Hi, we need a painting robot arm that hangs on the wall of a spray booth. The booth builders we supply want it for customers who paint bumpers and other plastic body panels, where the conveyor takes up the floor. They expect to take about 300 a year. It should carry 10 kg at a reach of 1.8 m, hold a gun square to a curved panel with the spray fan turned whichever way the job needs, and make its strokes at 1 m/s.

The builders leave us a gap of 2,750 mm between steel columns, which they shim and tap for M12 bolts to our drawing. They can put a second pair of columns behind the first, but everything has to stay within 800 mm behind the robot's mounting face. The columns can take 500 kg for the robot and whatever carries it. Each robot gets three-phase 400 V and about 4 kW. The control cabinet stands outside the booth and isn't part of this job. The paint is solvent-based and comes at up to 4 bar, so the arm works in an explosive atmosphere (zone 1), gets wiped down with thinners and has to be IP65. Supply it with a gun. The builders' own guns and brackets fit the ISO 9409-1-50-4-M6 tool flange, so keep to that.

If the power is cut, nothing may sink onto the panels. A dead heavy motor has to come out with the robot still on the wall, because nobody can bring a crane into a running booth. I'd like to build the robot and its support for about $18,000, without the cabinet. The builders compare offers line by line, so don't spend money on anything that bumper painting doesn't need.

## Design

**What the wall does to the loads**

1. The first axis, A1, stands square to the wall, so it is horizontal and carries the arm's weight like a shoulder. The payload alone, at the tool face, asks 10 kg x 9.81 x 1.92 m = 188 N m. With the links, I estimate 790 N m at A1, 640 at A2, 220 at A3 and 16 at A4 and A5, all still to be tested. A1 is worst with the arm stretched sideways along the wall, A2 with it stretched out from the wall, so the two never carry their full load together. That helps with the 4 kW.

2. The support sees A2's peak torque plus the robot's weight. Taking the whole weight at A2's distance from the wall gives 2,450 + 225 kg x 9.81 x 0.44 m = about 3.4 kN m.

**Holding a fan square to a bumper**

3. Five axes could aim the gun but not choose the direction of its fan, so there are six. A gantry would need long guides in the overspray; six turning joints can be sealed with rings.

4. The shoulder is 150 mm out from A1, the upper arm is 735 and the forearm 900 with a 120 offset. Stretched, this gives 150 + 735 + √(900² + 120²) = 1,793 mm to the wrist centre. The tool face lies 131 further.

5. Hoses run outside the arm. A hollow wrist would protect them, but needs special gearing that the cost aim doesn't allow. The price is a hose loop at the wrist and a long gun bracket, which holds A5 to ±105 degrees instead of ±120.

**A frame that must not nod**

6. Two rails of 101.6 mm square tube span the columns, 438 mm apart. On their own, each would take 3.4 / 0.438 = 7.8 kN at mid-span. Even with fixed ends they would bend about 1.4 mm in opposite directions, which is some 13 mm at the wrist, 2.08 m from the wall. A third rail, 530 mm behind the upper one and joined to it by a tie, takes part of that moment; how much nod is left has to be worked out.

7. The mounting plate is milled after welding, because welding pulls it out of flat.

**Drives that lift and hold**

8. Torque in N m, estimated need against rating:
   - A1: 790 / 910, from 9.55 N m x 121.6 x 0.8 x 0.98
   - A2: 640 / 920
   - A3: 220 / 265
   - A4: 16 / 44
   - A5: 16 / 28, limited by its reducer
   - A6: 5 / 17, with 10 kg at the gun's place, 48 mm off the axis

   A1 to A3 have cycloidal reducers, whose own bearings carry the joints. A4 to A6 have lighter strain wave units. I estimate 330 N m of tilting moment on A4's bearing in motion, of 580 allowed.

9. Every motor has a brake. Held through the gearing, A1 has 16 x 121.6 = about 1,945 N m and A3, the tightest, 4 x 105 = 420 against 220.

10. A1 is hollow, so the harness passes through its centre. A spur pair of 26 and 86 teeth sets the motor to one side. The harness twists 170 degrees over 0.55 m, or 309 degrees a metre, so it is torsion cable rated for 360.

**Weight where it costs least**

11. The upper arm is ductile iron. Aluminium of the same section would bend about 2.4 times as much (170 against 70 GPa). The forearm's weight also twists this beam, so it is a closed box but for the holes of two conduit glands and two short windows, 52 x 140 mm, for fitting cables. From the elbow outward the housings are aluminium, because A1, A2 and A3 all lift them.

12. The A5 and A6 motors lie in the fork behind the wrist and drive through belts; A6 continues through a cross shaft and mitre gears. Motors in the wrist itself would make it bulky and put electrical parts in its small housing. Bending A5 also turns A6, which the controller corrects.

**Solvent outside, sparks inside**

13. Flameproof motors would be heavier and dearer on every axis. Instead, base, turret, arm, elbow and fork form one room under clean air (Ex pxb). A tube takes the air to the fork's far end; it flows back past every motor to a valve on the base.

14. Lip seals, O-rings and cover gaskets are FKM, since thinners swell nitrile. Ketones and esters swell FKM too, so the thinner for wiping has to be chosen to suit. Cover gaskets are 1 mm sheet, squeezed to 0.8.

**A dead motor on a live line**

15. The two 3 kW motors weigh 11.5 kg each. A1's, with its 130 mm flange, leaves through a 192 x 140 window in the turret, and its 42 mm pinion passes a 46 mm hole. A2's leaves through a 190 mm opening. The brake leaves with the motor, so the arm must be propped first. With a conveyor on the floor, the props must be steel locks that bolt across A1, A2 and A3 and hold the loads in 1. A dead motor can't turn its joint to meet a lock, so they must fit at any angle; their seats have to be worked out.

**When the controller is wrong**

16. A1 ends on a steel pin in a polyurethane sleeve. With the motor off, the pin stops full speed's 415 J by bending 27 mm at 15 kN, and is then replaced from outside. A motor still driving pushes with 2,450 / 0.206 = 12 kN, which leaves only 3 kN x 27 mm = 81 J, so the pin must be made stronger. Buffers stop A3's 100 J in 6 degrees, but its motor could add 800 N m x 0.105 = 84 J, so they must be enlarged for both. A2's buffers stop it only at low speed. A4 to A6 have no stops, so only the controller keeps the gun bracket off the fork, and the cables and hoses from being wound up.

**Making 300 a year**

- Large housings and covers: sand castings, milled only at seats. At this volume, die-casting tools for this many housings would not pay. Castings have draft, and 3 mm of stock where they are milled, and heavy bosses in aluminium are cast against chills.
- Base and turret floor: grey iron. Turret and upper arm: ductile iron. Cast covers, elbow, nose, forearm tube, fork and wrist body: A356.
- Frame: sawn tube and laser-cut plate in S235, welded.
- Shafts, sleeves and bearing carriers: turned, with paired bearing seats aligned.
- Gears: 16MnCr5, hobbed and case hardened.
- Sheet covers and brackets: laser-cut. Gaskets: die-cut, because FKM gives off hydrogen fluoride under a laser.
- Bought: motors, reducers, belts, mitre gears, bearings, seals, connectors, purge fittings, regulator and gun. A1 and A2 share a motor, as do A5 and A6.

**Putting it together**

1. Weld the frame, mill the robot's seat and paint.
2. Fit motor, pinion and reducer to the turret floor, then lower the turret over it.
3. Bolt the base to the A1 reducer from below, then fit the cable sleeve and stop pin.
4. Fit the A2 reducer, motor and buffers, then the upper arm.
5. Build the elbow with its A3 and A4 drives and bolt it on.
6. Add the forearm, then the fork with its finished wrist.
7. Pull in the harness and purge tube, grease, and close the covers.
8. Hang the robot on the frame's dowels, bolt it, and fit gun and hoses.

In service, each main reducer takes grease on its motor's side and lets the old grease out on its output side.

**Check against the brief**

- 1.8 m: met at the tool face, up to 1,924 mm; the wrist centre reaches 1,793.
- 10 kg: to be tested. The estimated torques are within the ratings, but A1 has only 15% in hand, and the bearings of A1 to A3 must still be checked for tilting. A5's rating puts the load's centre at most 28 / 98 = 0.285 m from its axis, about 0.15 m past the flange, less what the wrist's own weight takes.
- Gun angle: six axes give it, within the A5 limit above.
- 1 m/s: to be tested. A1 gives 2.53 rad/s x 0.5 m = 1.3 m/s at half a metre from its axis, and less closer in.
- 2,750 mm gap: met, 2,745 with end plates, so 5 mm for shims and welding error, which the drawing has to limit. The 20 M12 x 30 bolts keep 30 - 12.7 - 5 = 12 mm in the columns.
- 800 mm behind: met by the frame, 698. With A2 at 150 degrees the arm could reach 735 x 0.866 + 908 + 131 - 440 = 1,235, so the controller needs a limit there too.
- 500 kg: met on an estimate of 407, to be weighed.
- 400 V, 4 kW: to be tested on a paint cycle. A1's worst lift takes 790 x 2.53 / 0.78 = 2.6 kW.
- Zone 1 and IP65: to be tested and certified.
- 4 bar: to be tested with hoses and gun; the regulator's range is 0.5 to 4.
- Tool flange: met, with four M6 on a 50 mm circle, a 31.5 mm pilot and a 6 mm dowel hole.
- Nothing sinks: to be tested. The brakes hold the estimated loads, as in 9, but alone they would let the arm drop a little while they close. So the drives in the cabinet stop the arm and hold it on stored charge until the brakes have closed. A1 can stop from full speed in 0.4 s: its 415 J at 2.53 rad/s take 820 N m, which with the load's 790 makes 1,610 of the 2,450 it has at its peak. With 0.1 s for the brakes, full power would take 4 kW x 0.5 s = 2 kJ. Between 560 and 400 V the drives' supply link gives ½ x (560² - 400²) / 1,000 = 77 J a millifarad, so the cabinet must have 26 mF on it, and feed its 24 V from there too. That charge would also keep the motors live and the brakes open after the contactors have opened, so a safety relay in the cabinet must then cut the brakes' 24 V at 0.4 s and the motors' power at 0.5 s. If the purge air fails, the motors stay live for that half second, which the zone 1 certificate has to allow. The test has to confirm both times.
- Heavy motors out on the wall: not met yet, as both need the locks in 15. The way out is also to be tried for A1, whose flange has only 5 mm to spare on each side of its window.
- $18,000: not costed; quotes for 300 a year have to be added up first. Outside hoses, sand castings, catalogue drives and shared motors serve it.

Weak spots: A2's buffers are meant to hold a stalled drive but not the arm at full speed, an estimated 340 J, so the controller must brake it first. A failed controller won't, so the buffers must be enlarged to take that blow with the motor still driving; this has to be tested and may cost A2 some travel. The controller also keeps the arm off the rails: A2 may pass 118 degrees only while A1 is between 10 and 30. A separate safety monitor has to be added in the cabinet, to cut the power at this limit and those in 16.

**What still lets the arm drop or run away**

The model that follows has neither the locks, nor the larger A2 and A3 buffers, nor the stronger A1 pin. All of them hold up the robot's release.

design.py (build123d, millimetres) builds the pieces and their assembly, and ends with product, the parts list, where each made piece names the folder of its shop programs. Its other words: bodies: what moves as one, the first standing still; joins: how the copies of a body hold; joints: a tree, each at 0 in the pose drawn; couples: gears, screws, belts and cables; cables: drawn only; order: each copy with the way it comes from, and how far; show: about six seconds of the product at work; stands: false if it is held, hung or bolted down; mounted: what a wall, door or bench holds; yearly: how many are made in a year; spec: the ratings, loads, sizes and flows of such a product; drives: what moves each axis; tools: tool points with their payload. Part 1 of 5:

FILE: design.py
"""Wall-mounted six-axis painting robot, 10 kg at 1.8 m, on its booth frame."""

import functools
import math
from collections import namedtuple

from build123d import *


# ------------------------------------------------------------------ axes
# In each link's frame x points forward, y to the robot's left, z away from the wall.
MOUNT_Z = 880
SHOULDER_OUT, SHOULDER_UP = 150, 440
UPPER_ARM, ELBOW_UP, FOREARM = 735, 120, 900
HAND = 131  # wrist centre to tool face
POSE = dict(A1=45, A2=6.5, A3=13, A4=-7, A5=62, A6=53)
RANGE = dict(A1=(-170, 170), A2=(-85, 150), A3=(-100, 75), A4=(-180, 180), A5=(-120, 120), A6=(-360, 360))  # the controller's limits
# On this frame the controller lets A2 pass 118 only while A1 lies between 10 and 30; with this gun's long bracket it holds A5 within 105 either way

# ------------------------------------------------------------------ shop standards
STOCK, DRAFT, LEAD, DRILL_POINT = 3, 1.5, 0.5, 0.6  # machining allowance, mould draft, lead-in chamfer, a drill's point in radii
GASKET, GASKET_GAP = 1, 0.8  # sheet, and what the screws squeeze it to
COVER_WALL = 4.5
SLIP, TIGHT = 0.03, 0.005  # off a shaft that slides into its bore; on a bearing's k5 journal
SLOT_PLAY = 1  # to each side of a dowel, along its slot
NOTCH_W, NOTCH_L = 4, 16  # each axis has a notch in both its links; at its zero a gauge blade enters the two at once
RING_STEPS = {1.5: (1.2, 2), 2: (1.6, 2.7)}  # an O-ring's cord: width and depth of its step, for 20% squeeze and 74% fill
EARTH_M, TERMINAL_T, LOCK_WASHER = 5, 1, (5.3, 10, 0.6)  # earth screws and the ring terminals and serrated washers under them
EARTH_GRIP = TERMINAL_T + LOCK_WASHER[2]
Thread = namedtuple("Thread", "pitch clear head key")
METRIC = {3: Thread(0.5, 3.4, 5.5, 2.5), 4: Thread(0.7, 4.5, 7, 3), 5: Thread(0.8, 5.5, 8.5, 4), 6: Thread(1, 6.6, 10, 5), 8: Thread(1.25, 9, 13, 6),
          10: Thread(1.5, 11, 16, 8), 12: Thread(1.75, 13.5, 18, 10), 16: Thread(2, 18, 24, 14)}
X, Y, Z = Vector(1, 0, 0), Vector(0, 1, 0), Vector(0, 0, 1)
UP, DOWN = (Align.CENTER, Align.CENTER, Align.MIN), (Align.CENTER, Align.CENTER, Align.MAX)
CENTRE = [(0, 0)]


def ring(pcd, count, start=0):
    """Points on a bolt circle."""
    return [(p.position.X, p.position.Y) for p in PolarLocations(pcd / 2, count, start).local_locations]


def grid(width, height):
    """The corners of a rectangle."""
    return [(i * width / 2, j * height / 2) for i, j in ((1, 1), (-1, 1), (-1, -1), (1, -1))]


def facing(way, x=0, y=0, z=0):
    """The plane through a point that looks along way."""
    return Plane((x, y, z), Y if abs(way.X) == 1 else X, way)


def outward(plane, radius, angle):
    """The plane that looks away from another's origin, along a line in it."""
    return Plane(plane.location * Rot(0, 0, angle) * facing(X, radius).location)


# ------------------------------------------------------------------ bought drives
Servo = namedtuple("Servo", "name flange thick pcd screw pilot pilot_h stator brake encoder encoder_d neck neck_l shaft shaft_l key grams")
SERVO_3KW = Servo("AC servo motor 3 kW 400 V 9.55 N m 3000 rpm, 130 flange, 24 V brake 16 N m", 130, 12, 145, 8, 110, 5, 108, 42, 38, 84, 25, 22, 22, 45, 6, 11500)
SERVO_1KW = Servo("AC servo motor 1 kW 400 V 3.18 N m 3000 rpm, 80 flange, 24 V brake 4 N m", 80, 8, 90, 6, 70, 3, 100, 32, 26, 66, 20, 5, 19, 35, 6, 4000)
SERVO_400W = Servo("AC servo motor 400 W 400 V 1.27 N m 3000 rpm, 60 flange, 24 V brake 1.3 N m", 60, 7, 70, 5, 50, 3, 72, 30, 22, 54, 17, 8, 14, 27, 5, 1700)
SERVO_200W = Servo("AC servo motor 200 W 400 V 0.64 N m, 6000 rpm at most, 60 flange, 24 V brake 1.3 N m", 60, 7, 70, 5, 50, 3, 52, 28, 20, 54, 14, 12.5, 11, 25.5, 4, 1250)
KEY_PROUD = {4: 1.5, 5: 2, 6: 2.5}  # DIN 6885: how far a key of that width stands out of its shaft

# A reducer's flange seats on z = 0; its body reaches "rear" behind that, its output face lies "out" in front.
Reducer = namedtuple("Reducer", "name ratio od thick pcd count screw body rear out carrier spigot spigot_h out_pcd out_count out_screw dowel bore grams")
A1_REDUCER = Reducer("cycloidal reducer 100C, hollow, 36.75 to 1, 980 N m", 36.75, 254, 22, 236, 14, 10, 216, 20, 52, 170, 90, 5, 130, 9, 12, 10, 75, 19500)
A2_REDUCER = Reducer("cycloidal reducer 100N, 121 to 1, 1000 N m", 121, 189, 20, 175, 16, 8, 160, 43, 36, 140, 60, 5, 96, 9, 12, 8, 36, 11600)
A3_REDUCER = Reducer("cycloidal reducer 42N, 105 to 1, 412 N m", 105, 159, 14, 148, 16, 6, 134, 40, 24, 118, 50, 5, 80, 9, 10, 8, 31, 6300)
# Forearm and payload put 155 N m on the A4 unit's bearing at rest, and 330 N m when A1 comes to full speed in 0.4 s.
A4_REDUCER = Reducer("hollow-shaft strain wave reducer, unit 32, 50 to 1, 76 N m, tilting moment 580 N m", 50, 142, 10, 132, 12, 5, 115, 5.5, 36, 100, 44, 3, 60, 12, 5, 5, 49, 3100)
A5_REDUCER = Reducer("strain wave reducer, flat unit 20 with input shaft, 100 to 1, 28 N m", 100, 70, 25, 64, 12, 3, 54, 0, 32, 48, 12, 3, 30, 8, 5, 3, 0, 750)
A6_REDUCER = A5_REDUCER._replace(name="strain wave reducer, flat unit 20, 50 to 1, 17 N m", ratio=50, spigot=14, out_pcd=23, out_count=6, out_screw=4, bore=9, grams=650)
WAVE_D, WAVE_L, WAVE_BORE_L = 24, 18, 14  # the wave generator's hub in the flat units
HollowInput = namedtuple("HollowInput", "d bore end pcd screw")
A1_INPUT, A4_INPUT = HollowInput(74, 48, 41, 61, 5), HollowInput(48, 34, 23.5, 41, 3)
MODULE, BACKLASH = 1.5, 0.1
A1_TEETH, A4_TEETH, MITRE_TEETH = (26, 86), (40, 40), 20  # pinion, wheel
A1_CENTRES, A4_CENTRES = MODULE * sum(A1_TEETH) / 2, MODULE * sum(A4_TEETH) / 2
SEAL_W, SEAL_SINK = 7, 0.3
SEALS = {30: 47, 35: 47, 45: 62}  # DIN 3760: shaft, housing bore
SEAL_LEAD, SEAL_NOSE = 25, 27.3  # DIN 3760: the angle of the lead-in that lifts a lip onto its shaft, and where it starts on a shaft of 30
SEAL_TAPER = 2 * math.tan(math.radians(SEAL_LEAD))
PLUG_M, PLUG_PITCH, PLUG_L = 10, 1, 8  # DIN 906 taper plugs


# ------------------------------------------------------------------ machined features
# Each casting lists its machined features as a table. A feature starts on its plane and goes "depth" into the work;
# "above" is how far metal may stand over that plane, "cored" the hole that is there already, "ledge" the width of a step round its mouth,
# "drilled" how far the drill goes where its point stays in the work.
Cut = namedtuple("Cut", "kind plane spots size depth above cored fit pitch through ledge drilled", defaults=(0, 0, 0, False, 0, False, 0, 0))


def face(plane, width, height, at=(0, 0), above=2 * STOCK):
    return Cut("face", plane, [at], (width, height), above=above)


def bore(plane, d, depth=0, spots=CENTRE, above=0, cored=0, fit=False):
    """A round pocket; with fit, an H7 seat with a lead-in."""
    return Cut("bore", plane, spots, d, depth, above, cored, fit)


def mouth(plane, d, depth):
    """The lead-in at the far end of a seat that is bored from the other side."""
    return Cut("mouth", plane, CENTRE, d, depth, fit=True)


def spigot(plane, d, depth, outside, play=0.1):
    """A pilot for a bore of d that stands depth over the face round it."""
    return Cut("spigot", plane, CENTRE, (d - play, outside), depth, fit=True)


def pocket(plane, width, height, radius, depth=0, spots=CENTRE, above=0):
    return Cut("pocket", plane, spots, (width, height, radius), depth, above)


def drill(plane, spots, d, depth, above=0):
    """A through hole."""
    return Cut("drill", plane, spots, d, depth, above, through=True)


def clearance(plane, spots, screw, depth, above=0):
    return drill(plane, spots, METRIC[screw].clear, depth, above)


def counterbore(plane, spots, screw, depth=0, above=0):
    return Cut("counterbore", plane, spots, METRIC[screw].head + (1 if screw < 8 else 2), depth, above)


def tap(plane, spots, screw, depth, through=False, pitch=0, above=0):
    return Cut("tap", plane, spots, screw, depth, above, pitch=pitch or METRIC[screw].pitch, through=through)


def ream(plane, spots, d, depth, through=False):
    return Cut("ream", plane, spots, d, depth, fit=True, through=through)


def dowel_slot(hole, centre):
    """A slot in place of a dowel's hole: H8 across, with play toward the dowel or pilot that centres the piece, so that it only clocks it."""
    (x, y), d = hole.spots[0], hole.size
    angle = math.degrees(math.atan2(y - centre[1], x - centre[0]))
    return Cut("slot", Plane(hole.plane.location * Pos(x, y) * Rot(0, 0, angle - 90)), CENTRE, (d, d + 2 * SLOT_PLAY, d / 2), hole.depth)


def grease_port(plane, length, above=0):
    """A drilled passage with a thread for a taper plug."""
    return tap(plane, CENTRE, PLUG_M, PLUG_L + 2, pitch=PLUG_PITCH, above=above)._replace(drilled=length)


def zero_notch(plane, radius, angle, depth, above=0):
    """A slot that runs outward from radius."""
    return Cut("notch", Plane(plane.location * Rot(0, 0, angle - 90) * Pos(0, radius + NOTCH_L / 2)), CENTRE, (NOTCH_W, NOTCH_L, NOTCH_W / 2), depth, above)


def tap_drill(cut):
    return round(cut.size - cut.pitch + 0.01, 1)


def revolved(points, axis=Axis.Z):
    """A solid of revolution from (radius, height) corners, about z or x."""
    with BuildPart(mode=Mode.PRIVATE) as solid:
        with BuildSketch(Plane.XZ):
            Polygon(*(points if axis == Axis.Z else [(h, r) for r, h in points]), align=None)
        revolve(axis=axis)
    return solid.part


def cutter(cut):
    """The metal that one feature takes away."""
    top, floor = cut.above, -cut.depth
    if cut.kind == "face":
        return Solid.make_box(*cut.size, top, Plane((-cut.size[0] / 2, -cut.size[1] / 2, 0)))
    if cut.kind in ("pocket", "notch", "slot"):
        with BuildPart(mode=Mode.PRIVATE) as room:
            with BuildSketch(Plane.XY.offset(floor)):
                width, height, radius = cut.size
                SlotOverall(height, width, rotation=90) if 2 * radius == width else RectangleRounded(width, height, radius)
            extrude(amount=top - floor)
        return room.part
    if cut.kind == "spigot":
        r, outside = cut.size[0] / 2, cut.size[1] / 2
        return revolved([(r - LEAD - 1, 1), (r, -LEAD), (r, floor), (outside, floor), (outside, 1)])
    r = cut.size / 2
    rim = [(r + LEAD, top), (r, -LEAD)] if cut.kind in ("bore", "mouth") and cut.fit else [(r, top)]
    core, deeper = (tap_drill(cut) / 2, max(2 * cut.pitch, cut.drilled - cut.depth)) if cut.kind == "tap" else (r - 0.1, 1)
    pilot = [(core, floor), (core, floor - deeper)] if cut.kind in ("tap", "ream") and not cut.through else []
    outline = [*rim, (r, floor), *pilot]
    return revolved([(0, top), *outline, (0, outline[-1][1] - (DRILL_POINT * outline[-1][0] if cut.drilled else 0))])


def machine(cuts):
    """Takes a table of features out of the part that is being built."""
    for cut in cuts.values():
        tool = cutter(cut)
        add([cut.plane.location * Pos(spot) * tool for spot in cut.spots], mode=Mode.SUBTRACT)


def drafted(sketch, plane, front, back=0, edge=0, draft=DRAFT):
    """A sketch on the parting plane, drawn out to both sides with draft, its far edges rounded."""
    with BuildPart(mode=Mode.PRIVATE) as body:
        for side, height in ((plane, front), (plane.reverse(), back)):
            if height:
                outline = (plane * sketch).face()
                extrude(outline if outline.normal_at().dot(side.z_dir) > 0 else -outline, height, taper=draft)
                if edge:
                    fillet(body.faces().sort_by(Axis(side.origin, side.z_dir))[-1].edges(), edge)
    return body.part


def rounded(*corners):
    """A polygon from (x, y, corner radius), counter-clockwise."""
    with BuildSketch(mode=Mode.PRIVATE) as outline:
        Polygon(*[c[:2] for c in corners], align=None)
        for x, y, radius in corners:
            if radius:
                fillet(outline.vertices().sort_by_distance((x, y, 0))[0], radius)
    return outline.sketch


def inset(sketch, wall):
    with BuildSketch(mode=Mode.PRIVATE) as inner:
        add(sketch)
        offset(amount=-wall)
    return inner.sketch


def plate(width, height, radius, at=(0, 0)):
    """A rounded rectangle."""
    with BuildSketch(mode=Mode.PRIVATE) as outline:
        with Locations(at):
            RectangleRounded(width, height, radius)
    return outline.sketch


def disc(radius, at=(0, 0)):
    with BuildSketch(mode=Mode.PRIVATE) as outline:
        with Locations(at):
            Circle(radius)
    return outline.sketch


def sector(inner, outer, middle, arc, corner):
    """A piece of a ring that reaches arc to each side of the angle middle."""
    with BuildSketch(mode=Mode.PRIVATE) as outline:
        with BuildLine():
            arcs = [CenterArc((0, 0), radius, middle - arc, 2 * arc) for radius in (inner, outer)]
            for t in (0, 1):
                Line(arcs[0] @ t, arcs[1] @ t)
        make_face()
        fillet(outline.vertices(), corner)
    return outline.sketch


def cord(d):
    return 2 if d > 120 else 1.5


def ring_step(plane, d, cored=0):
    """The step at a bore's mouth in which a spigot of diameter d squeezes an O-ring."""
    width, depth = RING_STEPS[cord(d)]
    return bore(plane, d + 2 * width, depth, cored=cored, fit=True)


def sealed_pilot(name, plane, d, depth, cored=0):
    width, step = RING_STEPS[cord(d)]
    return {f"{name} O-ring step": ring_step(plane, d, cored), f"{name} pilot": bore(plane.offset(-step), d, depth - step, cored=cored, fit=True)._replace(ledge=width)}


def case_bolts(reducer):
    return ring(reducer.pcd, reducer.count, 180 / reducer.count)


def output_bolts(reducer):
    return ring(reducer.out_pcd, reducer.out_count, 180 + 180 / reducer.out_count)


def output_dowel(reducer, plane, through=0):
    """The hole, between two of the bolts, for the dowel that clocks a link on a reducer's output."""
    return ream(plane, [(-reducer.out_pcd / 2, 0)], reducer.dowel, through or reducer.dowel + 1, bool(through))


def reducer_seat(name, reducer, plane, recess, recess_d, deep):
    """The recess, pilot bore and bolt ring of a reducer whose flange seats on plane."""
    return {f"{name} flange recess": bore(plane, recess_d, above=recess + 2 * STOCK, cored=reducer.body - 4 * STOCK),
            **sealed_pilot(f"{name} case", plane, reducer.body, deep, reducer.body - 4 * STOCK),
            f"{name} case threads": tap(plane, case_bolts(reducer), reducer.screw, 2 * reducer.screw + 2)}


def motor_seat(name, servo, plane, thread, above=2 * STOCK):
    """The face and threads of a motor's flange."""
    return {f"{name} motor face": bore(plane, servo.flange * 1.3 + 1, above=above), f"{name} motor threads": tap(plane, ring(servo.pcd, 4, 45), servo.screw, thread)}


def seal_seat(name, shaft, plane, wall):
    return {f"{name} shaft hole": bore(plane, shaft + 5, wall + 0.5), f"{name} seal seat": bore(plane, SEALS[shaft], SEAL_W + SEAL_SINK, fit=True)}


# ------------------------------------------------------------------ frame
TUBE, TUBE_WALL, FRAME_LENGTH, FRAME_HEIGHT = 101.6, 4.76, 2720, 540
POST_X, POST_LENGTH = 175, FRAME_HEIGHT - 2 * TUBE
MOUNT_PLATE, MOUNT_STOCK = (436, 532, 17.5), 19.05  # faced flat after welding
FIXTURE_HOLES, FIXTURE_HOLE_D = grid(466, 284), 16  # they go on through the rails, and bolt the welded frame to the mill
END_PLATE, END_PLATE_Y = (200, 570, 12.7), 50
END_BOLTS = [(-72, z) for z in (-240, -170, 170, 240)] + [(80, z) for z in (-120, 120)]  # the rear two
REAR_RAIL_BACK, REAR_FLANGE, REAR_BOLTS = 530, (200, 112), grid(144, 44)  # a third rail runs behind the upper one
TIE_LENGTH = REAR_RAIL_BACK - TUBE  # it passes the robot's overturning moment to the rear rail
FOOT_BOLTS, FOOT_DOWELS, DOWEL_D = grid(292, 292), [(152, 112), (-112, -152)], 12  # the dowels let the base on one way only
VALVE_AT, REGULATOR_AT, FITTING_HOLES = (-431, -16), (-355, 4), [(0, -13), (0, 13)]
COUPLING_X, RAIL_EARTH_X = -408, -530  # behind the lower rail
RAIL_Z = (FRAME_HEIGHT - TUBE) / 2
MOUNT_TOP = Plane.XY.offset(MOUNT_PLATE[2])
MOUNT_CUTS = {"base threads": tap(MOUNT_TOP, FOOT_BOLTS, 16, MOUNT_PLATE[2], through=True),
              "dowel holes": ream(MOUNT_TOP, FOOT_DOWELS, DOWEL_D, 13)}
RAIL_CUTS = {f"{name} threads": tap(facing(-Y, x, -TUBE / 2, z), FITTING_HOLES, 4, TUBE_WALL, through=True) for name, (x, z) in (("valve", VALVE_AT), ("regulator", REGULATOR_AT))}
RAIL_CUTS |= {"coupling threads": tap(facing(Y, COUPLING_X, TUBE / 2), FITTING_HOLES, 4, TUBE_WALL, through=True),
              "earth thread": tap(facing(Y, RAIL_EARTH_X, TUBE / 2), CENTRE, EARTH_M, TUBE_WALL, through=True)}


def make_tube(length, cuts=None):
    with BuildPart() as tube:
        with BuildSketch(Plane.YZ):
            RectangleRounded(TUBE, TUBE, 2 * TUBE_WALL)
            RectangleRounded(TUBE - 2 * TUBE_WALL, TUBE - 2 * TUBE_WALL, TUBE_WALL, mode=Mode.SUBTRACT)
        extrude(amount=length / 2, both=True)
        if cuts:
            machine(cuts)
    return tube.part


def fixture_holes(side):
    """Through the rail that lies above (1) or below (-1) the robot."""
    return {"fixture holes": drill(facing(-Y, y=-TUBE / 2), [(x, z - side * RAIL_Z) for z, x in FIXTURE_HOLES if side * z > 0], FIXTURE_HOLE_D, TUBE)}


def make_upper_rail():
    return make_tube(FRAME_LENGTH, fixture_holes(1))


def make_lower_rail():
    return make_tube(FRAME_LENGTH, RAIL_CUTS | fixture_holes(-1))


def make_post():
    return make_tube(POST_LENGTH)


def make_tie():
    return make_tube(TIE_LENGTH)


def make_mounting_plate():
    with BuildPart() as part:
        with BuildSketch():
            RectangleRounded(MOUNT_PLATE[1], MOUNT_PLATE[0], 3)
            with Locations(*FIXTURE_HOLES):
                Circle(FIXTURE_HOLE_D / 2, mode=Mode.SUBTRACT)
        extrude(amount=MOUNT_PLATE[2])
        machine(MOUNT_CUTS)
    return part.part


def make_flat(outline, thick, holes=(), windows=(), cuts=None):
    """A laser-cut plate; holes are (points, diameter)."""
    with BuildPart() as part:
        with BuildSketch():
            add(outline)
            for points, d in holes:
                with Locations(*points):
                    Circle(d / 2, mode=Mode.SUBTRACT)
            for window in windows:
                add(window, mode=Mode.SUBTRACT)
        extrude(amount=thick)
        machine(cuts or {})
    return part.part


def make_end_plate():
    return make_flat(plate(*END_PLATE[:2], 6), END_PLATE[2], [(END_BOLTS, METRIC[12].clear)])


def make_rail_flange():
    return make_flat(plate(*REAR_FLANGE, 6), END_PLATE[2], [(REAR_BOLTS, METRIC[12].clear)])


# ------------------------------------------------------------------ base
FOOT, FOOT_R, FOOT_H, BASE_R, BASE_H = 366, 40, 25, 168, 182  # the rim leaves the turret's screws free
FOOT_SEAT, FOOT_SEAT_R = FOOT_H + 1, 18  # each foot bolt's washer lies on a milled boss
TUNNEL_REAR, TUNNEL_W = -265, 152
BULGE, BULGE_AT, BULGE_H = (96, 56, 14), (-210, -76), 128  # room for the harness beside the sockets
DECK_LOW, DECK_TOP, DECK_PAD_R, BASE_ROOM_R = 52, 70, 84, 153
SLEEVE_D, SLEEVE_BORE, SLEEVE_L, SLEEVE_FLANGE, SLEEVE_SCREWS = 45, 41, 146, (68, 4), ring(58, 3)
BUSH_D, BUSH_LIP = SLEEVE_D - 0.4, 4  # the lips of the bushes in the sleeve's ends
DECK_PORTS = ring(244, 4, 45)  # they clamp the casting on the mill, and are plugged afterwards
FOOT_GASKET, FOOT_RECESS = 3, 2  # foam round the wiring space, and the room that the foot's four pads leave it
A1_DRAIN_R, A1_DRAIN_ANGLE, A1_DRAIN_Z, DRAIN_D = 74, 60, 61, 6  # old grease leaves the reducer through its carrier and the deck
A1_DRAIN_AT, DRAIN_RING, DRAIN_SEAT = ring(2 * A1_DRAIN_R, 1, A1_DRAIN_ANGLE), 7, 1.15  # an O-ring seals its way across the joint: the ring's bore, its seat's depth
# A dog on the turret meets the stop pin's sleeve 2 degrees past A1's limits. The pin yields at 15 kN, above the drive's 12 kN, and takes up
# the 415 J of a hit at full speed by bending 27 mm; it is then renewed from outside
STOP_R, STOP_POST_D, STOP_POST_H, STOP_PIN_D, STOP_PIN_SUNK, STOP_SLEEVE, STOP_SET_SCREW = 206, 62, 150, 20, 90, (40, 74), (6, 16)
SKIRT_R = 184
PURGE_X, PURGE_Y, PURGE_Z, PURGE_VALVE_M, PURGE_SOCKET_M = -226, 72, 112, 20, 16  # in the tunnel's left wall
# Each port: the spot face that its fitting's ring seals on, that face's diameter, thread and pitch
PURGE_PORTS = {"inlet": (facing(Y, PURGE_X, PURGE_Y, PURGE_Z), 24, PLUG_M, PLUG_PITCH), "valve": (facing(Y, PURGE_X, PURGE_Y + 1, PURGE_Z - 50), 38, PURGE_VALVE_M, 1.5),
               "socket": (facing(Y, PURGE_X + 36, PURGE_Y, PURGE_Z), 24, PURGE_SOCKET_M, 1.5)}
SHEET = 4.76
LID, LID_X, LID_SCREWS, LID_WINDOW = (74, 140), -228, grid(50, 120), (52, 104, 10)
SOCKET_PLATE, SOCKET_Z, SOCKET_Y, SOCKET_PLATE_SCREWS, REAR_WINDOW = (140, 124), 120, 28, grid(120, 84), (100, 86, 10)
SOCKET, SOCKET_WINDOW, SOCKET_SCREWS = (43, 93, 4), (35, 65), grid(32, 83)  # size 10B heavy-duty connector
BASE_FOOT, BASE_DECK = facing(-Z), facing(Z, z=DECK_TOP)
BASE_UNDER, BASE_LID, BASE_REAR = facing(-Z, z=DECK_LOW), facing(Z, LID_X, z=BASE_H), facing(-X, TUNNEL_REAR, z=SOCKET_Z)
BASE_TIE, STOP_SEAT, A1_OUTLET = facing(-Z, -132, 27, DECK_LOW), facing(Z, y=STOP_R, z=STOP_POST_H), outward(facing(Z, z=A1_DRAIN_Z), BASE_R - 1.5, A1_DRAIN_ANGLE)
BASE_CUTS = {
    "deck ports": tap(facing(Z, z=DECK_TOP - 1), DECK_PORTS, PLUG_M, 14, through=True, pitch=PLUG_PITCH),
    "foot face": face(BASE_FOOT, 480, 440, (-45, -27)),
    "gasket recess": bore(BASE_FOOT, 2 * BASE_R + 8, FOOT_RECESS, cored=2 * BASE_ROOM_R - 8),
    "tunnel gasket recess": pocket(BASE_FOOT, 136, 200, 12, FOOT_RECESS, [(-212, 14)]),
    "deck underside": bore(BASE_UNDER, 2 * DECK_PAD_R + 8, above=2 * STOCK),
    "dowel holes": ream(BASE_FOOT, [(x, -y) for x, y in FOOT_DOWELS], DOWEL_D, 17.5),
    "foot holes": clearance(BASE_FOOT, FOOT_BOLTS, 16, FOOT_SEAT + STOCK),
    "carrier holes": clearance(BASE_UNDER, output_bolts(A1_REDUCER), 12, DECK_TOP - DECK_LOW + STOCK),
    "sleeve threads": tap(BASE_UNDER, SLEEVE_SCREWS, 4, 8),
    "sleeve O-ring step": ring_step(BASE_UNDER, SLEEVE_D),
    "tie boss": bore(BASE_TIE, 24, above=2 * STOCK),
    "tie thread": tap(BASE_TIE, CENTRE, 4, 8),
    "earth thread": tap(BASE_UNDER, ring(102, 1, 260), EARTH_M, 8.5),  # between two bolts and outside the pilot, where the deck has its full thickness
    "rim face": face(facing(Z, z=BASE_H), 470, 380, (-48, 0)),
    "foot bolt seats": bore(facing(Z, z=FOOT_SEAT), 2 * FOOT_SEAT_R + 3, spots=FOOT_BOLTS, above=2 * STOCK),
    "deck face": bore(BASE_DECK, 2 * DECK_PAD_R + 8, above=2 * STOCK),
    **sealed_pilot("carrier", BASE_DECK, A1_REDUCER.spigot, A1_REDUCER.spigot_h + 2),
    "sleeve hole": bore(BASE_DECK, SLEEVE_D + 0.2, DECK_TOP - DECK_LOW + 1),
    "carrier dowel slot": dowel_slot(output_dowel(A1_REDUCER, BASE_DECK), CENTRE[0]),  # the pilot centres the reducer
    "A1 drain O-ring seat": bore(BASE_DECK, DRAIN_RING + 2 * cord(DRAIN_RING), DRAIN_SEAT, A1_DRAIN_AT),
    "drain hole": drill(BASE_DECK, A1_DRAIN_AT, DRAIN_D, DECK_TOP - A1_DRAIN_Z)._replace(through=False, drilled=DECK_TOP - A1_DRAIN_Z),
    "A1 zero notch": zero_notch(facing(Z, z=BASE_H), SKIRT_R - 6, 0, 6),
    "stop seat": bore(STOP_SEAT, STOP_POST_D, above=2 * STOCK),
    "stop pin hole": ream(STOP_SEAT, CENTRE, STOP_PIN_D, STOP_PIN_SUNK + 1),
    "lid window": pocket(BASE_LID, *LID_WINDOW, 18),
    "lid threads": tap(BASE_LID, LID_SCREWS, 5, 11),
    "rear face": face(BASE_REAR, 170, 210, (0, 28)),
    "socket window": pocket(BASE_REAR, *REAR_WINDOW, 14),
    "socket plate threads": tap(BASE_REAR, SOCKET_PLATE_SCREWS, 5, 11),
    "A1 outlet": grease_port(A1_OUTLET, BASE_R - A1_DRAIN_R - 2),
    "stop screw thread": tap(facing(Y, y=STOP_R + STOP_POST_D / 2 - 2, z=STOP_POST_H - STOP_PIN_SUNK / 2), CENTRE, STOP_SET_SCREW[0], (STOP_POST_D - STOP_PIN_D) / 2, through=True),
    **{f"purge {name} face": bore(plane, d, above=2 * STOCK) for name, (plane, d, _, _) in PURGE_PORTS.items()},
    **{f"purge {name} thread": tap(plane, CENTRE, thread, 18, through=True, pitch=pitch) for name, (plane, _, thread, pitch) in PURGE_PORTS.items()},
}


@functools.cache
def base_skin():
    parting = Plane.XY.offset(-STOCK)
    with BuildPart() as skin:
        add(drafted(plate(FOOT, FOOT, FOOT_R), parting, FOOT_H + STOCK, edge=5, draft=2))
        add([drafted(disc(FOOT_SEAT_R, at), Plane.XY.offset(FOOT_H), FOOT_SEAT + STOCK - FOOT_H, draft=10) for at in FOOT_BOLTS])
        add(drafted(disc(BASE_R), parting, BASE_H + 2 * STOCK))
        add(drafted(plate(160, TUNNEL_W, 10, (TUNNEL_REAR - 5.5 + 80, 0)), parting, BASE_H + 2 * STOCK - 0.5, draft=1))
        add(drafted(plate(*BULGE, BULGE_AT), parting, BULGE_H, edge=8))
        add(drafted(plate(STOP_POST_D, 100, STOP_POST_D / 2 - 1, (0, STOP_R + STOP_POST_D / 2 - 50)), parting, STOP_POST_H + 2 * STOCK))
        add(drafted(plate(50, 28, 8, (SKIRT_R - 21, 0)), parting, BASE_H + 2 * STOCK - 0.5))  # a rib for the zero notch
        well = facing(-Z, z=BASE_H + 2 * STOCK)
        add(drafted(disc(BASE_ROOM_R - 2), well, BASE_H + 2 * STOCK - DECK_TOP + 1, edge=8, draft=2), mode=Mode.SUBTRACT)
        add(drafted(disc(DECK_PAD_R), Plane.XY.offset(DECK_TOP - 2), STOCK + 2, draft=20))
    return skin.part


@functools.cache
def base_room():
    """Under the deck and up the tunnel, for the harness."""
    floor = Plane.XY.offset(-STOCK)
    with BuildPart() as room:
        add(drafted(disc(BASE_ROOM_R + 2), floor, DECK_LOW + 2 * STOCK, edge=10))
        add(drafted(plate(88, 112, 8, (TUNNEL_REAR + 55, 0)), floor, BASE_H - 8, edge=5, draft=0.5))
        add(drafted(plate(80, 100, 8, (-160, 0)), floor, DECK_LOW, edge=5))
        add(drafted(inset(plate(*BULGE, BULGE_AT), 10), floor, BULGE_H - 10))
        add(drafted(plate(BULGE[0] - 21, 40, 4, (BULGE_AT[0], -60)), floor, BULGE_H - 12))
        add(drafted(disc(DECK_PAD_R), facing(-Z, z=DECK_LOW + 4), STOCK + 4, draft=20), mode=Mode.SUBTRACT)
        add(drafted(disc(11), BASE_TIE.offset(-4), STOCK + 4, draft=10), mode=Mode.SUBTRACT)
        with Locations(A1_OUTLET):
            Cylinder(PLUG_M, BASE_R - A1_DRAIN_R, align=DOWN, mode=Mode.SUBTRACT)
    return room.part


def make_casting(skin, room, cuts):
    with BuildPart() as casting:
        add(skin)
        if room:
            add(room, mode=Mode.SUBTRACT)
        machine(cuts)
    return casting.part


@functools.cache
def make_base():
    return make_casting(base_skin(), base_room(), BASE_CUTS)


# ------------------------------------------------------------------ turret floor
FLOOR_TOP, FLOOR_THICK, FLOOR_HUB_R, FLOOR_PILOT, FLOOR_COVE = 204, 18, 132, 320, 5  # the gear room's cove stays as cast
A1_SEAT = DECK_TOP + A1_REDUCER.out
FLOOR_SCREWS, FLOOR_DOWEL, FLOOR_PORT_R = ring(344, 12, 15), [(-172, 0)], 92
FLOOR_PORTS = ring(2 * FLOOR_PORT_R, 2, 90)  # they clamp the casting on the mill and are plugged afterwards; the grease inlet runs from the rim into one
FLOOR_ROOF, FLOOR_UNDER = facing(-Z, z=FLOOR_TOP - FLOOR_THICK), facing(-Z, z=A1_SEAT)
A1_MOTOR, FLOOR_BOSS = facing(Z, -A1_CENTRES, z=FLOOR_TOP), facing(Z, z=FLOOR_TOP + 2 * STOCK)
FLOOR_CUTS = {
    "clamp ports": tap(FLOOR_BOSS, FLOOR_PORTS, PLUG_M, FLOOR_THICK + 2 * STOCK, through=True, pitch=PLUG_PITCH),
    "reducer face": bore(FLOOR_UNDER, 2 * FLOOR_HUB_R + 6, above=2 * STOCK, cored=A1_REDUCER.body - 12),
    "gear room": bore(FLOOR_UNDER, A1_REDUCER.body - 1, FLOOR_TOP - FLOOR_THICK - FLOOR_COVE - A1_SEAT, cored=A1_REDUCER.body - 16),
    **sealed_pilot("case", FLOOR_UNDER, A1_REDUCER.body, A1_REDUCER.rear + 2, A1_REDUCER.body - 1),
    "A1 case threads": tap(FLOOR_UNDER, case_bolts(A1_REDUCER), 10, 22),
    **seal_seat("sleeve", SLEEVE_D, FLOOR_ROOF, FLOOR_THICK + 2 * STOCK),
    "A1 zero notch": zero_notch(FLOOR_ROOF, SKIRT_R - 6, 0, 6),
    "A1 inlet": grease_port(outward(FLOOR_ROOF.offset(-FLOOR_THICK / 2), SKIRT_R, -90), SKIRT_R - FLOOR_PORT_R - 3),
    "turret screw holes": clearance(FLOOR_ROOF, FLOOR_SCREWS, 8, FLOOR_THICK + STOCK),
    "turret screw counterbores": counterbore(FLOOR_ROOF, FLOOR_SCREWS, 8, 8.5),
    "turret pilot": spigot(FLOOR_BOSS, FLOOR_PILOT, 2 * STOCK, 2 * SKIRT_R + 6, play=0.2),
    **motor_seat("A1", SERVO_3KW, A1_MOTOR, 12.5, above=4 * STOCK),
    **sealed_pilot("A1 motor", A1_MOTOR, SERVO_3KW.pilot, SERVO_3KW.pilot_h + 2),
    "A1 motor pinion hole": bore(A1_MOTOR, MODULE * A1_TEETH[0] + 7, FLOOR_THICK + FLOOR_COVE + 0.5),  # the motor comes out with its pinion
    "dowel hole": ream(facing(Z, z=FLOOR_TOP), FLOOR_DOWEL, 8, 10),
}


@functools.cache
def turret_floor_skin():
    roof, low, r = FLOOR_TOP - FLOOR_THICK, A1_SEAT - STOCK, A1_REDUCER.body / 2 - STOCK
    return revolved([(0, roof), (r - 5, roof), (r - 2, roof - 3), (r, low), (FLOOR_HUB_R - 2, low), (FLOOR_HUB_R, roof - 2), (FLOOR_HUB_R + 2, roof), (SKIRT_R, roof),
                     (SKIRT_R - 0.5, FLOOR_TOP + STOCK), (FLOOR_PILOT / 2 + 6, FLOOR_TOP + STOCK), (FLOOR_PILOT / 2 + 3, FLOOR_TOP + 2 * STOCK), (0, FLOOR_TOP + 2 * STOCK)])


def make_turret_floor():
    return make_casting(turret_floor_skin(), None, FLOOR_CUTS)


# ------------------------------------------------------------------ turret
TURRET_RIGHT, TURRET_LEFT, TURRET_NECK, BARREL_R = 100, 120, 88, 118
TURRET_WALL = 9
DRUM = [(SKIRT_R, 228), (178, 231), (175, 252), (166, 266), (150, 275), (100, 290)]  # radius, height
TURRET_SIDE = [(-166, 232, 14), (150, 232, 14), (176, 300, 60), (262, 366, BARREL_R - 30), (274, 488, BARREL_R - 30), (196, 568, BARREL_R - 30), (98, 556, BARREL_R - 20), (-62, 474, 20), (-110, 474, 13), (-183, 250, 13)]
TURRET_FLARE = [(-200, TURRET_NECK), (-78, TURRET_NECK), (-26, TURRET_LEFT + 2 * STOCK), (-26, 200), (-200, 200)]  # what the left side lacks behind the cap
ROOF_BEVEL = Plane((-62, 58, 474), z_dir=(-1, 1, 1))  # and what the roof lacks in front of the eye bar
EYE_X, EYE_Z, EYE_YS, EYE_BAR = -86, 478, (-82, 90), (36, 38)
BACK_SLOPE, BACK_AT, BACK_PANELS, BACK_PANEL = 27, (-34, 488), (-50, 16), (72, 56, 8)  # two sunk panels leave three ribs
BARREL_PAD = facing(Z, 95, 96, 542)  # a tapped seat for a hose holder
LEDGE_X, LEDGE_Y, LEDGE_Z = (-140, -6), 198, (228, 256)
DOG_W, DOG_Z, DOG_R = 20, (205, 236), (170, 222)  # A1's stop dog
TIE_BAR, TIE_BAR_X, TIE_BAR_Z = 12, 44, 420  # the harness is tied to a bar under the roof
# The A1 motor is lifted 45, tipped back and drawn out through the hatch, pinion and all.
HATCH_LEAN, HATCH_AT, HATCH, HATCH_WINDOW = 18, (-141, 361), (220, 168), (192, 140)
HATCH_SCREWS = [*grid(HATCH[0] - 14, 108), *ring(HATCH[0] - 14, 2), *grid(76, HATCH[1] - 14)]
GLAND_AT, GLAND_Y, GLAND_BOSS, GLAND_HOLE, GLAND_SCREWS = (58, 292), 172, 35, 36, grid(38, 38)
BUFFERS = {"rear": ((-36, 346), (46, 40, 62)), "front": ((118, 304), (24, 26, 70))}  # middle; width, height, length
BUFFER_M, BUFFER_STUD, BUFFER_BOSS = 16, 20, (20, 34)  # the arm meets them some 12 degrees past A2's limits; boss: radius, length
A2_SEAT, A2_FLOOR, A2_MOTOR_Y, CAP_OPENING, CAP_SCREWS = 68, 18, 4, 190, ring(208, 6, 8)
TURRET_UNDER = facing(-Z, z=FLOOR_TOP)
A2_PLANE, A2_BULKHEAD = facing(-Y, SHOULDER_OUT, -A2_SEAT, SHOULDER_UP), facing(-Y, SHOULDER_OUT, -A2_FLOOR, SHOULDER_UP)
A2_MOTOR, TURRET_CAP = facing(Y, SHOULDER_OUT, A2_MOTOR_Y, SHOULDER_UP), facing(Y, SHOULDER_OUT, TURRET_LEFT, SHOULDER_UP)
TURRET_GLAND = facing(-Y, GLAND_AT[0], -GLAND_Y, GLAND_AT[1])
TURRET_HATCH = Plane(Pos(HATCH_AT[0], 0, HATCH_AT[1]) * Rot(0, HATCH_LEAN - 90, 0))
TURRET_BACK = Plane(Pos(BACK_AT[0], 0, BACK_AT[1]) * Rot(0, -BACK_SLOPE, 0))
A2_INLET_R = 126.5  # under the barrel
A2_INLET = outward(A2_BULKHEAD.offset(5), A2_INLET_R, -52.5)
TURRET_CUTS = {
    "skirt face": face(TURRET_UNDER, 400, 400, above=4 * STOCK),
    "floor pilot": bore(TURRET_UNDER, FLOOR_PILOT, 24, cored=FLOOR_PILOT - 8, fit=True),
    "floor threads": tap(TURRET_UNDER, FLOOR_SCREWS, 8, 18),
    "dowel hole": ream(TURRET_UNDER, FLOOR_DOWEL, 8, 12),
    **reducer_seat("A2", A2_REDUCER, A2_PLANE, TURRET_RIGHT - A2_SEAT, A2_REDUCER.od + 2, A2_SEAT - A2_FLOOR),
    "A2 motor pilot": bore(A2_BULKHEAD, SERVO_3KW.pilot, A2_FLOOR + A2_MOTOR_Y + STOCK + 0.5, fit=True),  # in line with the reducer's; the motor comes out with its gear
    "gland face": bore(TURRET_GLAND, 2 * GLAND_BOSS + 4, above=2 * STOCK),
    "gland threads": tap(TURRET_GLAND, GLAND_SCREWS, 4, 10),
    "buffer threads": tap(facing(-Y, y=-TURRET_RIGHT), [at for at, _ in BUFFERS.values()], BUFFER_M, BUFFER_STUD + 4),
    "cap face": pocket(TURRET_CAP, 340, 270, 20, spots=[(-28, -14)], above=2 * STOCK),
    "cap threads": tap(TURRET_CAP, CAP_SCREWS, 6, 11),
    **motor_seat("A2", SERVO_3KW, A2_MOTOR, 15),
    "A2 motor O-ring step": ring_step(A2_MOTOR, SERVO_3KW.pilot, SERVO_3KW.pilot),
    "A2 inlet": grease_port(A2_INLET, A2_INLET_R - A2_REDUCER.body / 2 + 1),
    "A2 zero notch": zero_notch(A2_PLANE.offset(TURRET_RIGHT - A2_SEAT), 108, 0, 3.5),
    "hatch face": face(TURRET_HATCH, 270, 270, above=4 * STOCK),
    "hatch threads": tap(TURRET_HATCH, HATCH_SCREWS, 5, 9),
    "eye bolt threads": tap(facing(Z, EYE_X, z=EYE_Z), [(0, y) for y in EYE_YS], 10, 20),
    "holder seat": counterbore(BARREL_PAD, CENTRE, 12, above=12)._replace(drilled=12),
    "holder thread": tap(BARREL_PAD, CENTRE, 6, 12),
}


def flare(shift):
    """What is missing from the left side of the turret's body, moved in by shift."""
    with BuildPart(mode=Mode.PRIVATE) as cheek:
        with Locations(ROOF_BEVEL.offset(-shift)):
            Cylinder(220, 100, align=UP)
        split(bisect_by=Plane(Pos(EYE_X + EYE_BAR[0] / 2 - shift, 0, 0) * Rot(0, 0, 2) * Plane.YZ.location))
        with BuildSketch(Plane((shift / 2, -shift, 200))):
            Polygon(*TURRET_FLARE, align=None)
        extrude(amount=400)
    return cheek.part


@functools.cache
def turret_skin():
    with BuildPart() as skin:
        add(drafted(rounded(*TURRET_SIDE), Plane.XZ, TURRET_RIGHT, TURRET_LEFT + STOCK, edge=7))
        add(flare(0), mode=Mode.SUBTRACT)
        add(revolved([(0, FLOOR_TOP - 5), (FLOOR_PILOT / 2 - STOCK - 4, FLOOR_TOP - 5), (SKIRT_R, FLOOR_TOP - STOCK), *DRUM, (0, DRUM[-1][1])]))
        add(drafted(disc(GLAND_BOSS + 4, GLAND_AT), Plane.XZ, GLAND_Y + STOCK))
        add(drafted(plate(DOG_W, DOG_Z[1] - DOG_Z[0], 5, (0, sum(DOG_Z) / 2)), facing(-Y, y=-DOG_R[0]), DOG_R[1] - DOG_R[0], edge=3))
        add(drafted(plate(LEDGE_X[1] - LEDGE_X[0], LEDGE_Z[1] - LEDGE_Z[0], 9, (sum(LEDGE_X) / 2, sum(LEDGE_Z) / 2)), Plane.XZ, LEDGE_Y, edge=4, draft=1.1))
        with BuildSketch(Plane.XY.offset(EYE_Z)):  # the bar that carries the lifting eyes
            with Locations((EYE_X, sum(EYE_YS) / 2)):
                SlotCenterToCenter(EYE_YS[1] - EYE_YS[0], EYE_BAR[0] - 2, rotation=90)
        extrude(amount=-EYE_BAR[1])
        for y in BACK_PANELS:
            add(drafted(plate(*BACK_PANEL, (0, -y)), Plane(TURRET_BACK.location * Pos(0, 0, 3) * Rot(180, 0, 0)), 9, draft=30), mode=Mode.SUBTRACT)
    return skin.part

@functools.cache
def turret_room():
    """The cored room, open at the floor, the hatch, the cap and the gland."""
    with BuildPart() as room:
        add(drafted(inset(rounded(*TURRET_SIDE), TURRET_WALL), Plane.XZ, TURRET_RIGHT - TURRET_WALL, TURRET_LEFT - 18, draft=1.4))
        add(flare(TURRET_WALL), mode=Mode.SUBTRACT)
        add(revolved([(0, FLOOR_TOP - 6), (FLOOR_PILOT / 2 - STOCK, FLOOR_TOP - 6), (FLOOR_PILOT / 2 - STOCK, 226), (165, 236), (165, 249), (159, 258), (146, 266), (98, 280), (0, 280)]))
        with Locations(facing(-Y, SHOULDER_OUT, 0, SHOULDER_UP)):  # the reducer's housing and the motor's bulkhead
            with Locations((0, 0, A2_SEAT - 25)):
                Cylinder(A2_REDUCER.od / 2 + 9, 70, align=UP, mode=Mode.SUBTRACT)
            with Locations((0, 0, -A2_MOTOR_Y - STOCK)):
                Cylinder(A2_REDUCER.body / 2 + TURRET_WALL, 70, align=UP, mode=Mode.SUBTRACT)
        with Locations(TURRET_BACK.location * Pos(0, sum(BACK_PANELS) / 2, 0)):  # metal under the sunk panels
            Box(BACK_PANEL[0] + 10, 2 * BACK_PANEL[1] + 24, 14, align=DOWN, mode=Mode.SUBTRACT)
        with Locations(*[Pos(EYE_X, y, EYE_Z) for y in EYE_YS], BARREL_PAD.offset(12).location):
            Cylinder(13, 32, align=DOWN, mode=Mode.SUBTRACT)
        with Locations((TIE_BAR_X, 0, TIE_BAR_Z)):
            Box(TIE_BAR, TIE_BAR, 120, align=UP, mode=Mode.SUBTRACT)
            Box(30, TIE_BAR, TIE_BAR, align=(Align.MIN, Align.CENTER, Align.MIN), mode=Mode.SUBTRACT)
        with Locations(A2_INLET):
            Cylinder(PLUG_M + 1, A2_INLET_R - A2_REDUCER.body / 2, align=DOWN, mode=Mode.SUBTRACT)
        with Locations(TURRET_HATCH):  # the hatch's frame and window
            Box(HATCH[0] + 50, HATCH[1] + 30, 14, align=DOWN, mode=Mode.SUBTRACT)
        with BuildSketch(TURRET_HATCH.offset(-20)):
            RectangleRounded(*HATCH_WINDOW, 10)
        extrude(amount=30)
        with Locations(Pos(-A1_CENTRES, 0, FLOOR_TOP + 24)):  # the A1 motor
            Box(SERVO_3KW.flange + 6, SERVO_3KW.flange + 6, 90, align=UP)
        with Locations(*[Pos(x, -TURRET_RIGHT, z) * Rot(90, 0, 0) for (x, z), _ in BUFFERS.values()]):
            Cylinder(*BUFFER_BOSS, align=DOWN, mode=Mode.SUBTRACT)
        with Locations(TURRET_CAP.offset(STOCK)):
            Cylinder(CAP_OPENING / 2, 30, align=DOWN)
        with Locations(TURRET_GLAND.offset(STOCK)):
            Cylinder(GLAND_HOLE / 2, 100, align=DOWN)
        with Locations(TURRET_GLAND.offset(-16)):
            Cylinder(GLAND_BOSS - TURRET_WALL, 80, align=DOWN)
        with Locations(TURRET_GLAND.offset(-32)):
            Box(GLAND_HOLE, 44, 64, align=(Align.CENTER, Align.MAX, Align.MAX))
        with Locations(facing(-Y, SHOULDER_OUT, -A2_FLOOR, SHOULDER_UP)):
            Cylinder(A2_REDUCER.body / 2 - STOCK, TURRET_RIGHT - A2_FLOOR, align=UP)
        with Locations(A2_PLANE.offset(STOCK)):
            Cylinder(A2_REDUCER.od / 2 - STOCK, TURRET_RIGHT - A2_SEAT - STOCK, align=UP)
    return room.part


def make_turret():
    return make_casting(turret_skin(), turret_room(), TURRET_CUTS)


# ------------------------------------------------------------------ cast covers
# A cover's rim lies on z = 0. Its screws sit in scallops, on seats "seat" above the rim; on round covers these run out through the wall.
Cover = namedtuple("Cover", "screws screw seat run_out", defaults=(0,))
TURRET_COVER, SHOULDER_CAP = Cover(HATCH_SCREWS, 5, 8, 14), Cover(CAP_SCREWS, 6, 12, 24)
TURRET_COVER_H, CAP_R, CAP_TOP_R, CAP_LEAN, CAP_H = 15, 115, 90, (-20, -4), 110
CAP_BLISTER = (-168, 0, -4, 72, 104)  # room for a loop of the motor's cable: x from, to; y from, to; height


def cover_cuts(cover, size, at=(0, 0)):
    return {"rim face": face(facing(-Z), size[0] + 20, size[1] + 20, (at[0], -at[1])),
            "screw holes": clearance(facing(-Z), [(x, -y) for x, y in cover.screws], cover.screw, cover.seat)}


def scallops(cover, radius, floor, top, middle=(0, 0)):
    with BuildSketch(mode=Mode.PRIVATE) as outline:
        with Locations((cover.run_out / 2, 0)):
            SlotCenterToCenter(cover.run_out, 2 * radius) if cover.run_out else Circle(radius)
    notch = drafted(outline.sketch, Plane.XY.offset(floor), top - floor, draft=-DRAFT)
    return [Pos(x, y) * Rot(0, 0, math.degrees(math.atan2(y - middle[1], x - middle[0]))) * notch for x, y in cover.screws]


def cover_shell(cover, outsides, rooms):
    """A cover's outside, with a scallop at each screw, and its room, which leaves a boss there."""
    radius, top = METRIC[cover.screw].head / 2 + 1, max(o.bounding_box().max.Z for o in outsides) + 1
    with BuildPart(mode=Mode.PRIVATE) as room:
        add(rooms)
        add(scallops(cover, radius + 3, -STOCK, top), mode=Mode.SUBTRACT)
    with BuildPart(mode=Mode.PRIVATE) as shell:
        add(outsides)
        add(scallops(cover, radius, cover.seat, top), mode=Mode.SUBTRACT)
    return shell.part, room.part


def leaning_dome(rim_r, top_r, lean, height, edge):
    """A round cover whose top is shifted by lean."""
    with BuildPart(mode=Mode.PRIVATE) as body:
        for z, radius, at in ((-STOCK, rim_r, (0, 0)), (height, top_r, lean)):
            with BuildSketch(Plane.XY.offset(z)):
                add(disc(radius, at))
        loft(ruled=True)
        fillet(body.faces().sort_by(Axis.Z)[-1].edges(), edge)
    return body.part


def dome(outline, height, edge, draft):
    """The outside of a drafted cover and the room in it."""
    rim = Plane.XY.offset(-STOCK)
    return (drafted(outline, rim, height + STOCK, edge=edge, draft=draft),
            drafted(inset(outline, COVER_WALL), rim, height + STOCK - COVER_WALL, edge=max(edge - COVER_WALL, 2), draft=draft))


@functools.cache
def turret_cover_shell():
    outside, room = dome(plate(*HATCH, 22), TURRET_COVER_H, 9, 6)
    return cover_shell(TURRET_COVER, [outside], [room])


@functools.cache
def shoulder_cap_shell():
    x0, x1, y0, y1, high = CAP_BLISTER
    barrel = [leaning_dome(CAP_R - wall, CAP_TOP_R - wall, CAP_LEAN, CAP_H - wall, 20 - wall) for wall in (0, COVER_WALL)]
    blister = dome(plate(x1 - x0, y1 - y0, 24, ((x0 + x1) / 2, (y0 + y1) / 2)), high, 18, 2)
    return cover_shell(SHOULDER_CAP, *map(list, zip(barrel, blister)))


TURRET_COVER_CUTS, SHOULDER_CAP_CUTS = cover_cuts(TURRET_COVER, HATCH), cover_cuts(SHOULDER_CAP, (290, 2 * CAP_R), (-27, 0))


@functools.cache
def make_turret_cover():
    return make_casting(*turret_cover_shell(), TURRET_COVER_CUTS)


@functools.cache
def make_shoulder_cap():
    return make_casting(*shoulder_cap_shell(), SHOULDER_CAP_CUTS)


def make_gasket(cover):
    """Cut to the cover's rim."""
    with BuildPart() as gasket:
        extrude(cover.faces().sort_by(Axis.Z)[0], GASKET, dir=Z)
    return gasket.part


# ------------------------------------------------------------------ upper arm
ARM_PARTING, ARM_INNER, ARM_WALL, ARM_EDGE = 116, 110, 7, 12
A2_FACE, A3_FACE = A2_SEAT + A2_REDUCER.out, 84  # the reducers' output faces, from the middle plane
SHOULDER_HUB = [(116, A2_FACE + 4), (117, ARM_PARTING), (116, 128), (108, 134), (74, 158)]  # radius, distance from the middle plane
ARM_FOOT_R, ARM_WAIST, ELBOW_HUB_R = 72, 46, 80
ARM_CREST = [(-90, 152, 0), (70, 168, 200), (300, 200, 600), (575, 212, 45), (735, 140, 200), (830, 130, 0)]  # along the arm, outer face, blend radius
RECESS_R, DISC_SEATS = 62, (146, 121)  # the discs' seats at A2 and A3
SCOOP_OUT, SCOOP_R, SCOOP_DOWN = 216, 66, 70  # the recess at the elbow runs out toward the crest
ARM_GLANDS = [(235, 196), (505, 212)]  # along the arm, face
ARM_COVER, ARM_COVER_Z, ARM_GASKET_WINDOW, ARM_RIBS = (84, 440), 365, (52, 400, 15), (150, 320, 410)
# On a wall the forearm's weight twists the beam, so it is a closed box but for two short windows under the cover, each over a gland and a boss
ARM_WINDOW, ARM_WINDOWS_AT = (52, 140, 25), ring(176, 2, 90)
ARM_COVER_SCREWS = [(x, z) for x in (-35, 35) for z in range(-195, 196, 78)]
ARM_TIE, ARM_EARTH = (facing(Y, y=-172, z=z) for z in ARM_RIBS[1:])  # bosses on two of the ribs
DISC_SCREWS, HUB_PLATE = ring(110, 3, 60), 18
# A lug on the arm's hub meets a buffer on the elbow 3 degrees past each of A3's limits; a hit at full speed, 100 J, squeezes it by 6 degrees
A3_LUG, A3_LUG_ARC, A3_STOP_R, A3_OVERRUN = 110, 8, (83, 104), 3  # arcs are taken to each side of the middle
A3_BUFFER_ARC, A3_BUFFER_T, A3_BUFFER_GRIP, A3_BUFFER_SCREWS = 25, 16.5, 8, (186, 6)  # screws: their circle and arc
ARM_A2, ARM_A3, ARM_BACK = facing(Y, y=-A2_FACE), facing(Y, y=-A3_FACE, z=UPPER_ARM), facing(Y, y=-ARM_INNER, z=ARM_COVER_Z)
ARM_DISCS = [facing(-Y, y=-DISC_SEATS[0]), facing(-Y, y=-DISC_SEATS[1], z=UPPER_ARM)]
ARM_GLAND_PLANES = [facing(-Y, y=-y, z=z) for z, y in ARM_GLANDS]
ARM_CUTS = {"cover face": pocket(ARM_BACK, ARM_COVER[0] + 50, ARM_COVER[1] + 10, 12, above=2 * STOCK), "cover threads": tap(ARM_BACK, ARM_COVER_SCREWS, 4, 8)}
for name, boss, screw in (("tie", ARM_TIE, 4), ("earth", ARM_EARTH, EARTH_M)):
    ARM_CUTS |= {f"{name} boss": bore(boss, 22, above=2 * STOCK), f"{name} thread": tap(boss, CENTRE, screw, 8.5)}
for joint, inner, outer, reducer, pad in (("A2", ARM_A2, ARM_DISCS[0], A2_REDUCER, 160), ("A3", ARM_A3, ARM_DISCS[1], A3_REDUCER, 170)):
    bolts, thick = output_bolts(reducer), inner.origin.Y - outer.origin.Y
    ARM_CUTS |= {f"{joint} hub face": bore(inner, pad, above=2 * STOCK),
                 **sealed_pilot(f"{joint} hub", inner, reducer.spigot, reducer.spigot_h + 2),
                 f"{joint} dowel hole": output_dowel(reducer, inner),
                 f"{joint} outlet": tap(outer.offset(HUB_PLATE - thick), CENTRE, PLUG_M, HUB_PLATE - reducer.spigot_h - 2, through=True, pitch=PLUG_PITCH),
                 f"{joint} disc seat": bore(outer, 2 * RECESS_R - 2, above=2 * STOCK),
                 f"{joint} bolt recess": bore(outer, reducer.out_pcd - 30, thick - HUB_PLATE),
                 f"{joint} bolt counterbores": counterbore(outer, bolts, reducer.out_screw, thick - HUB_PLATE),
                 f"{joint} bolt holes": clearance(outer, bolts, reducer.out_screw, thick),
                 f"{joint} disc threads": tap(outer, DISC_SCREWS, 4, 8)}
ARM_CUTS["A2 dowel slot"] = dowel_slot(ARM_CUTS.pop("A2 dowel hole"), CENTRE[0])  # the pilot centres the arm
ARM_CUTS |= {"A2 zero notch": zero_notch(ARM_A2.offset(-4), 110, 0, 8), "A3 zero notch": zero_notch(ARM_A3, ELBOW_HUB_R - 5, 90, 14)}
for k, plane in enumerate(ARM_GLAND_PLANES, 1):
    ARM_CUTS |= {f"gland {k} face": bore(plane, 2 * GLAND_BOSS + 4, above=2 * STOCK), f"gland {k} hole": bore(plane, GLAND_HOLE, 20), f"gland {k} threads": tap(plane, GLAND_SCREWS, 4, 8)}


def arm_plan():
    """The beam seen along the joints' axes: round ends and a slim waist."""
    with BuildSketch(mode=Mode.PRIVATE) as plan:
        with BuildLine():
            foot = CenterArc((0, 0), ARM_FOOT_R, 270, 90 + 6)
            head = CenterArc((0, UPPER_ARM), ELBOW_HUB_R, 90, -90 - 20)
            lower, upper = IntersectingLine(foot @ 1, foot % 1, Edge.make_line((ARM_WAIST, 0), (ARM_WAIST, UPPER_ARM))), IntersectingLine(head @ 1, head % 1, Edge.make_line((ARM_WAIST, 0), (ARM_WAIST, UPPER_ARM)))
            Line(lower @ 1, upper @ 1)
            mirror(about=Plane.YZ)
        make_face()
        fillet([v for v in plan.vertices() if abs(abs(v.X) - ARM_WAIST) < 0.01], 300)
    return plan.sketch


def beyond_crest(wall):
    """All that lies outside the arm's outer face, moved in by wall."""
    outline = rounded(*[(-(y - wall), z, r) for z, y, r in ARM_CREST], (-300, ARM_CREST[-1][0], 0), (-300, ARM_CREST[0][0], 0))
    with BuildPart(mode=Mode.PRIVATE) as space:
        extrude(Plane.YZ * outline, 150, both=True)
    return space.part


def scoop(wall):
    with BuildPart(mode=Mode.PRIVATE) as funnel:
        for y, radius, down in ((DISC_SEATS[1] + STOCK - wall, RECESS_R, 0), (138, RECESS_R + 1, 4), (SCOOP_OUT, SCOOP_R, SCOOP_DOWN)):
            with BuildSketch(facing(-Y, y=-y, z=UPPER_ARM - down / 2)):
                Ellipse(radius + wall, radius + wall + down / 2 + 0.5)
        loft(ruled=True)
    return funnel.part


@functools.cache
def upper_arm_skin():
    parting = facing(-Y, y=-ARM_PARTING)
    with BuildPart() as skin:
        add(drafted(arm_plan(), parting, 110, ARM_PARTING - ARM_INNER + STOCK))
        add(beyond_crest(0), mode=Mode.SUBTRACT)
        crest = [f for f in skin.faces() if f.normal_at().Y < -0.5]
        fillet([e for e in ShapeList(crest).edges() if sum(e in f.edges() for f in crest) == 1], ARM_EDGE)
        add(Rot(90, 0, 0) * revolved([(0, A2_FACE - STOCK), (ARM_FOOT_R + 3, A2_FACE - STOCK), (ARM_FOOT_R + 8, A2_FACE + 4), *SHOULDER_HUB, (0, SHOULDER_HUB[-1][1])]))
        add(drafted(disc(ELBOW_HUB_R - 0.4, (0, UPPER_ARM)), facing(-Y, y=-ARM_INNER), 0, ARM_INNER - A3_FACE + STOCK, draft=1.1))
        add(drafted(sector(ELBOW_HUB_R - 8, A3_STOP_R[1] - 2, A3_LUG, A3_LUG_ARC, 4), facing(-Y, y=-ARM_PARTING, z=UPPER_ARM), 4, ARM_PARTING - A3_FACE - 6, edge=2))
        for z, y in ARM_GLANDS:
            add(drafted(disc(GLAND_BOSS + 2, (0, z)), facing(-Y, y=-y + 25), 25 + STOCK, draft=4))
        add(scoop(0), mode=Mode.SUBTRACT)
        add(drafted(disc(RECESS_R + 2), facing(Y, y=-175), 175 - DISC_SEATS[0] - STOCK, draft=4), mode=Mode.SUBTRACT)
    return skin.part


@functools.cache
def upper_arm_room():
    """The cable way through the beam, with low cross ribs, open at the two windows."""
    with BuildPart() as room:
        add(drafted(inset(arm_plan(), ARM_WALL), facing(-Y, y=-ARM_INNER - 13), 100))
        add([beyond_crest(ARM_WALL + 1), scoop(ARM_WALL + 1)], mode=Mode.SUBTRACT)
        with Locations(Rot(90, 0, 0), Pos(0, 0, UPPER_ARM) * Rot(90, 0, 0)):
            Cylinder(RECESS_R + 14, 500, mode=Mode.SUBTRACT)
        with Locations(*[plane.location for plane in ARM_GLAND_PLANES]):
            Cylinder(GLAND_BOSS + 10, 14, align=DOWN, mode=Mode.SUBTRACT)
        with Locations(*[Pos(0, -175, z) * Rot(90, 0, 0) for z in ARM_RIBS]):
            Box(120, ARM_WALL, 60, align=UP, mode=Mode.SUBTRACT)
        with Locations(ARM_TIE.offset(STOCK), ARM_EARTH.offset(STOCK)):
            Cylinder(9, 60, align=DOWN, mode=Mode.SUBTRACT)
        with BuildSketch(ARM_BACK.offset(STOCK)):
            with Locations(*ARM_WINDOWS_AT):
                RectangleRounded(*ARM_WINDOW)
        extrude(amount=-20)
    return room.part


def make_upper_arm():
    return make_casting(upper_arm_skin(), upper_arm_room(), ARM_CUTS)


def buffer_screws(middle):
    pcd, arc = A3_BUFFER_SCREWS
    return ring(pcd, 1, middle - arc) + ring(pcd, 1, middle + arc)
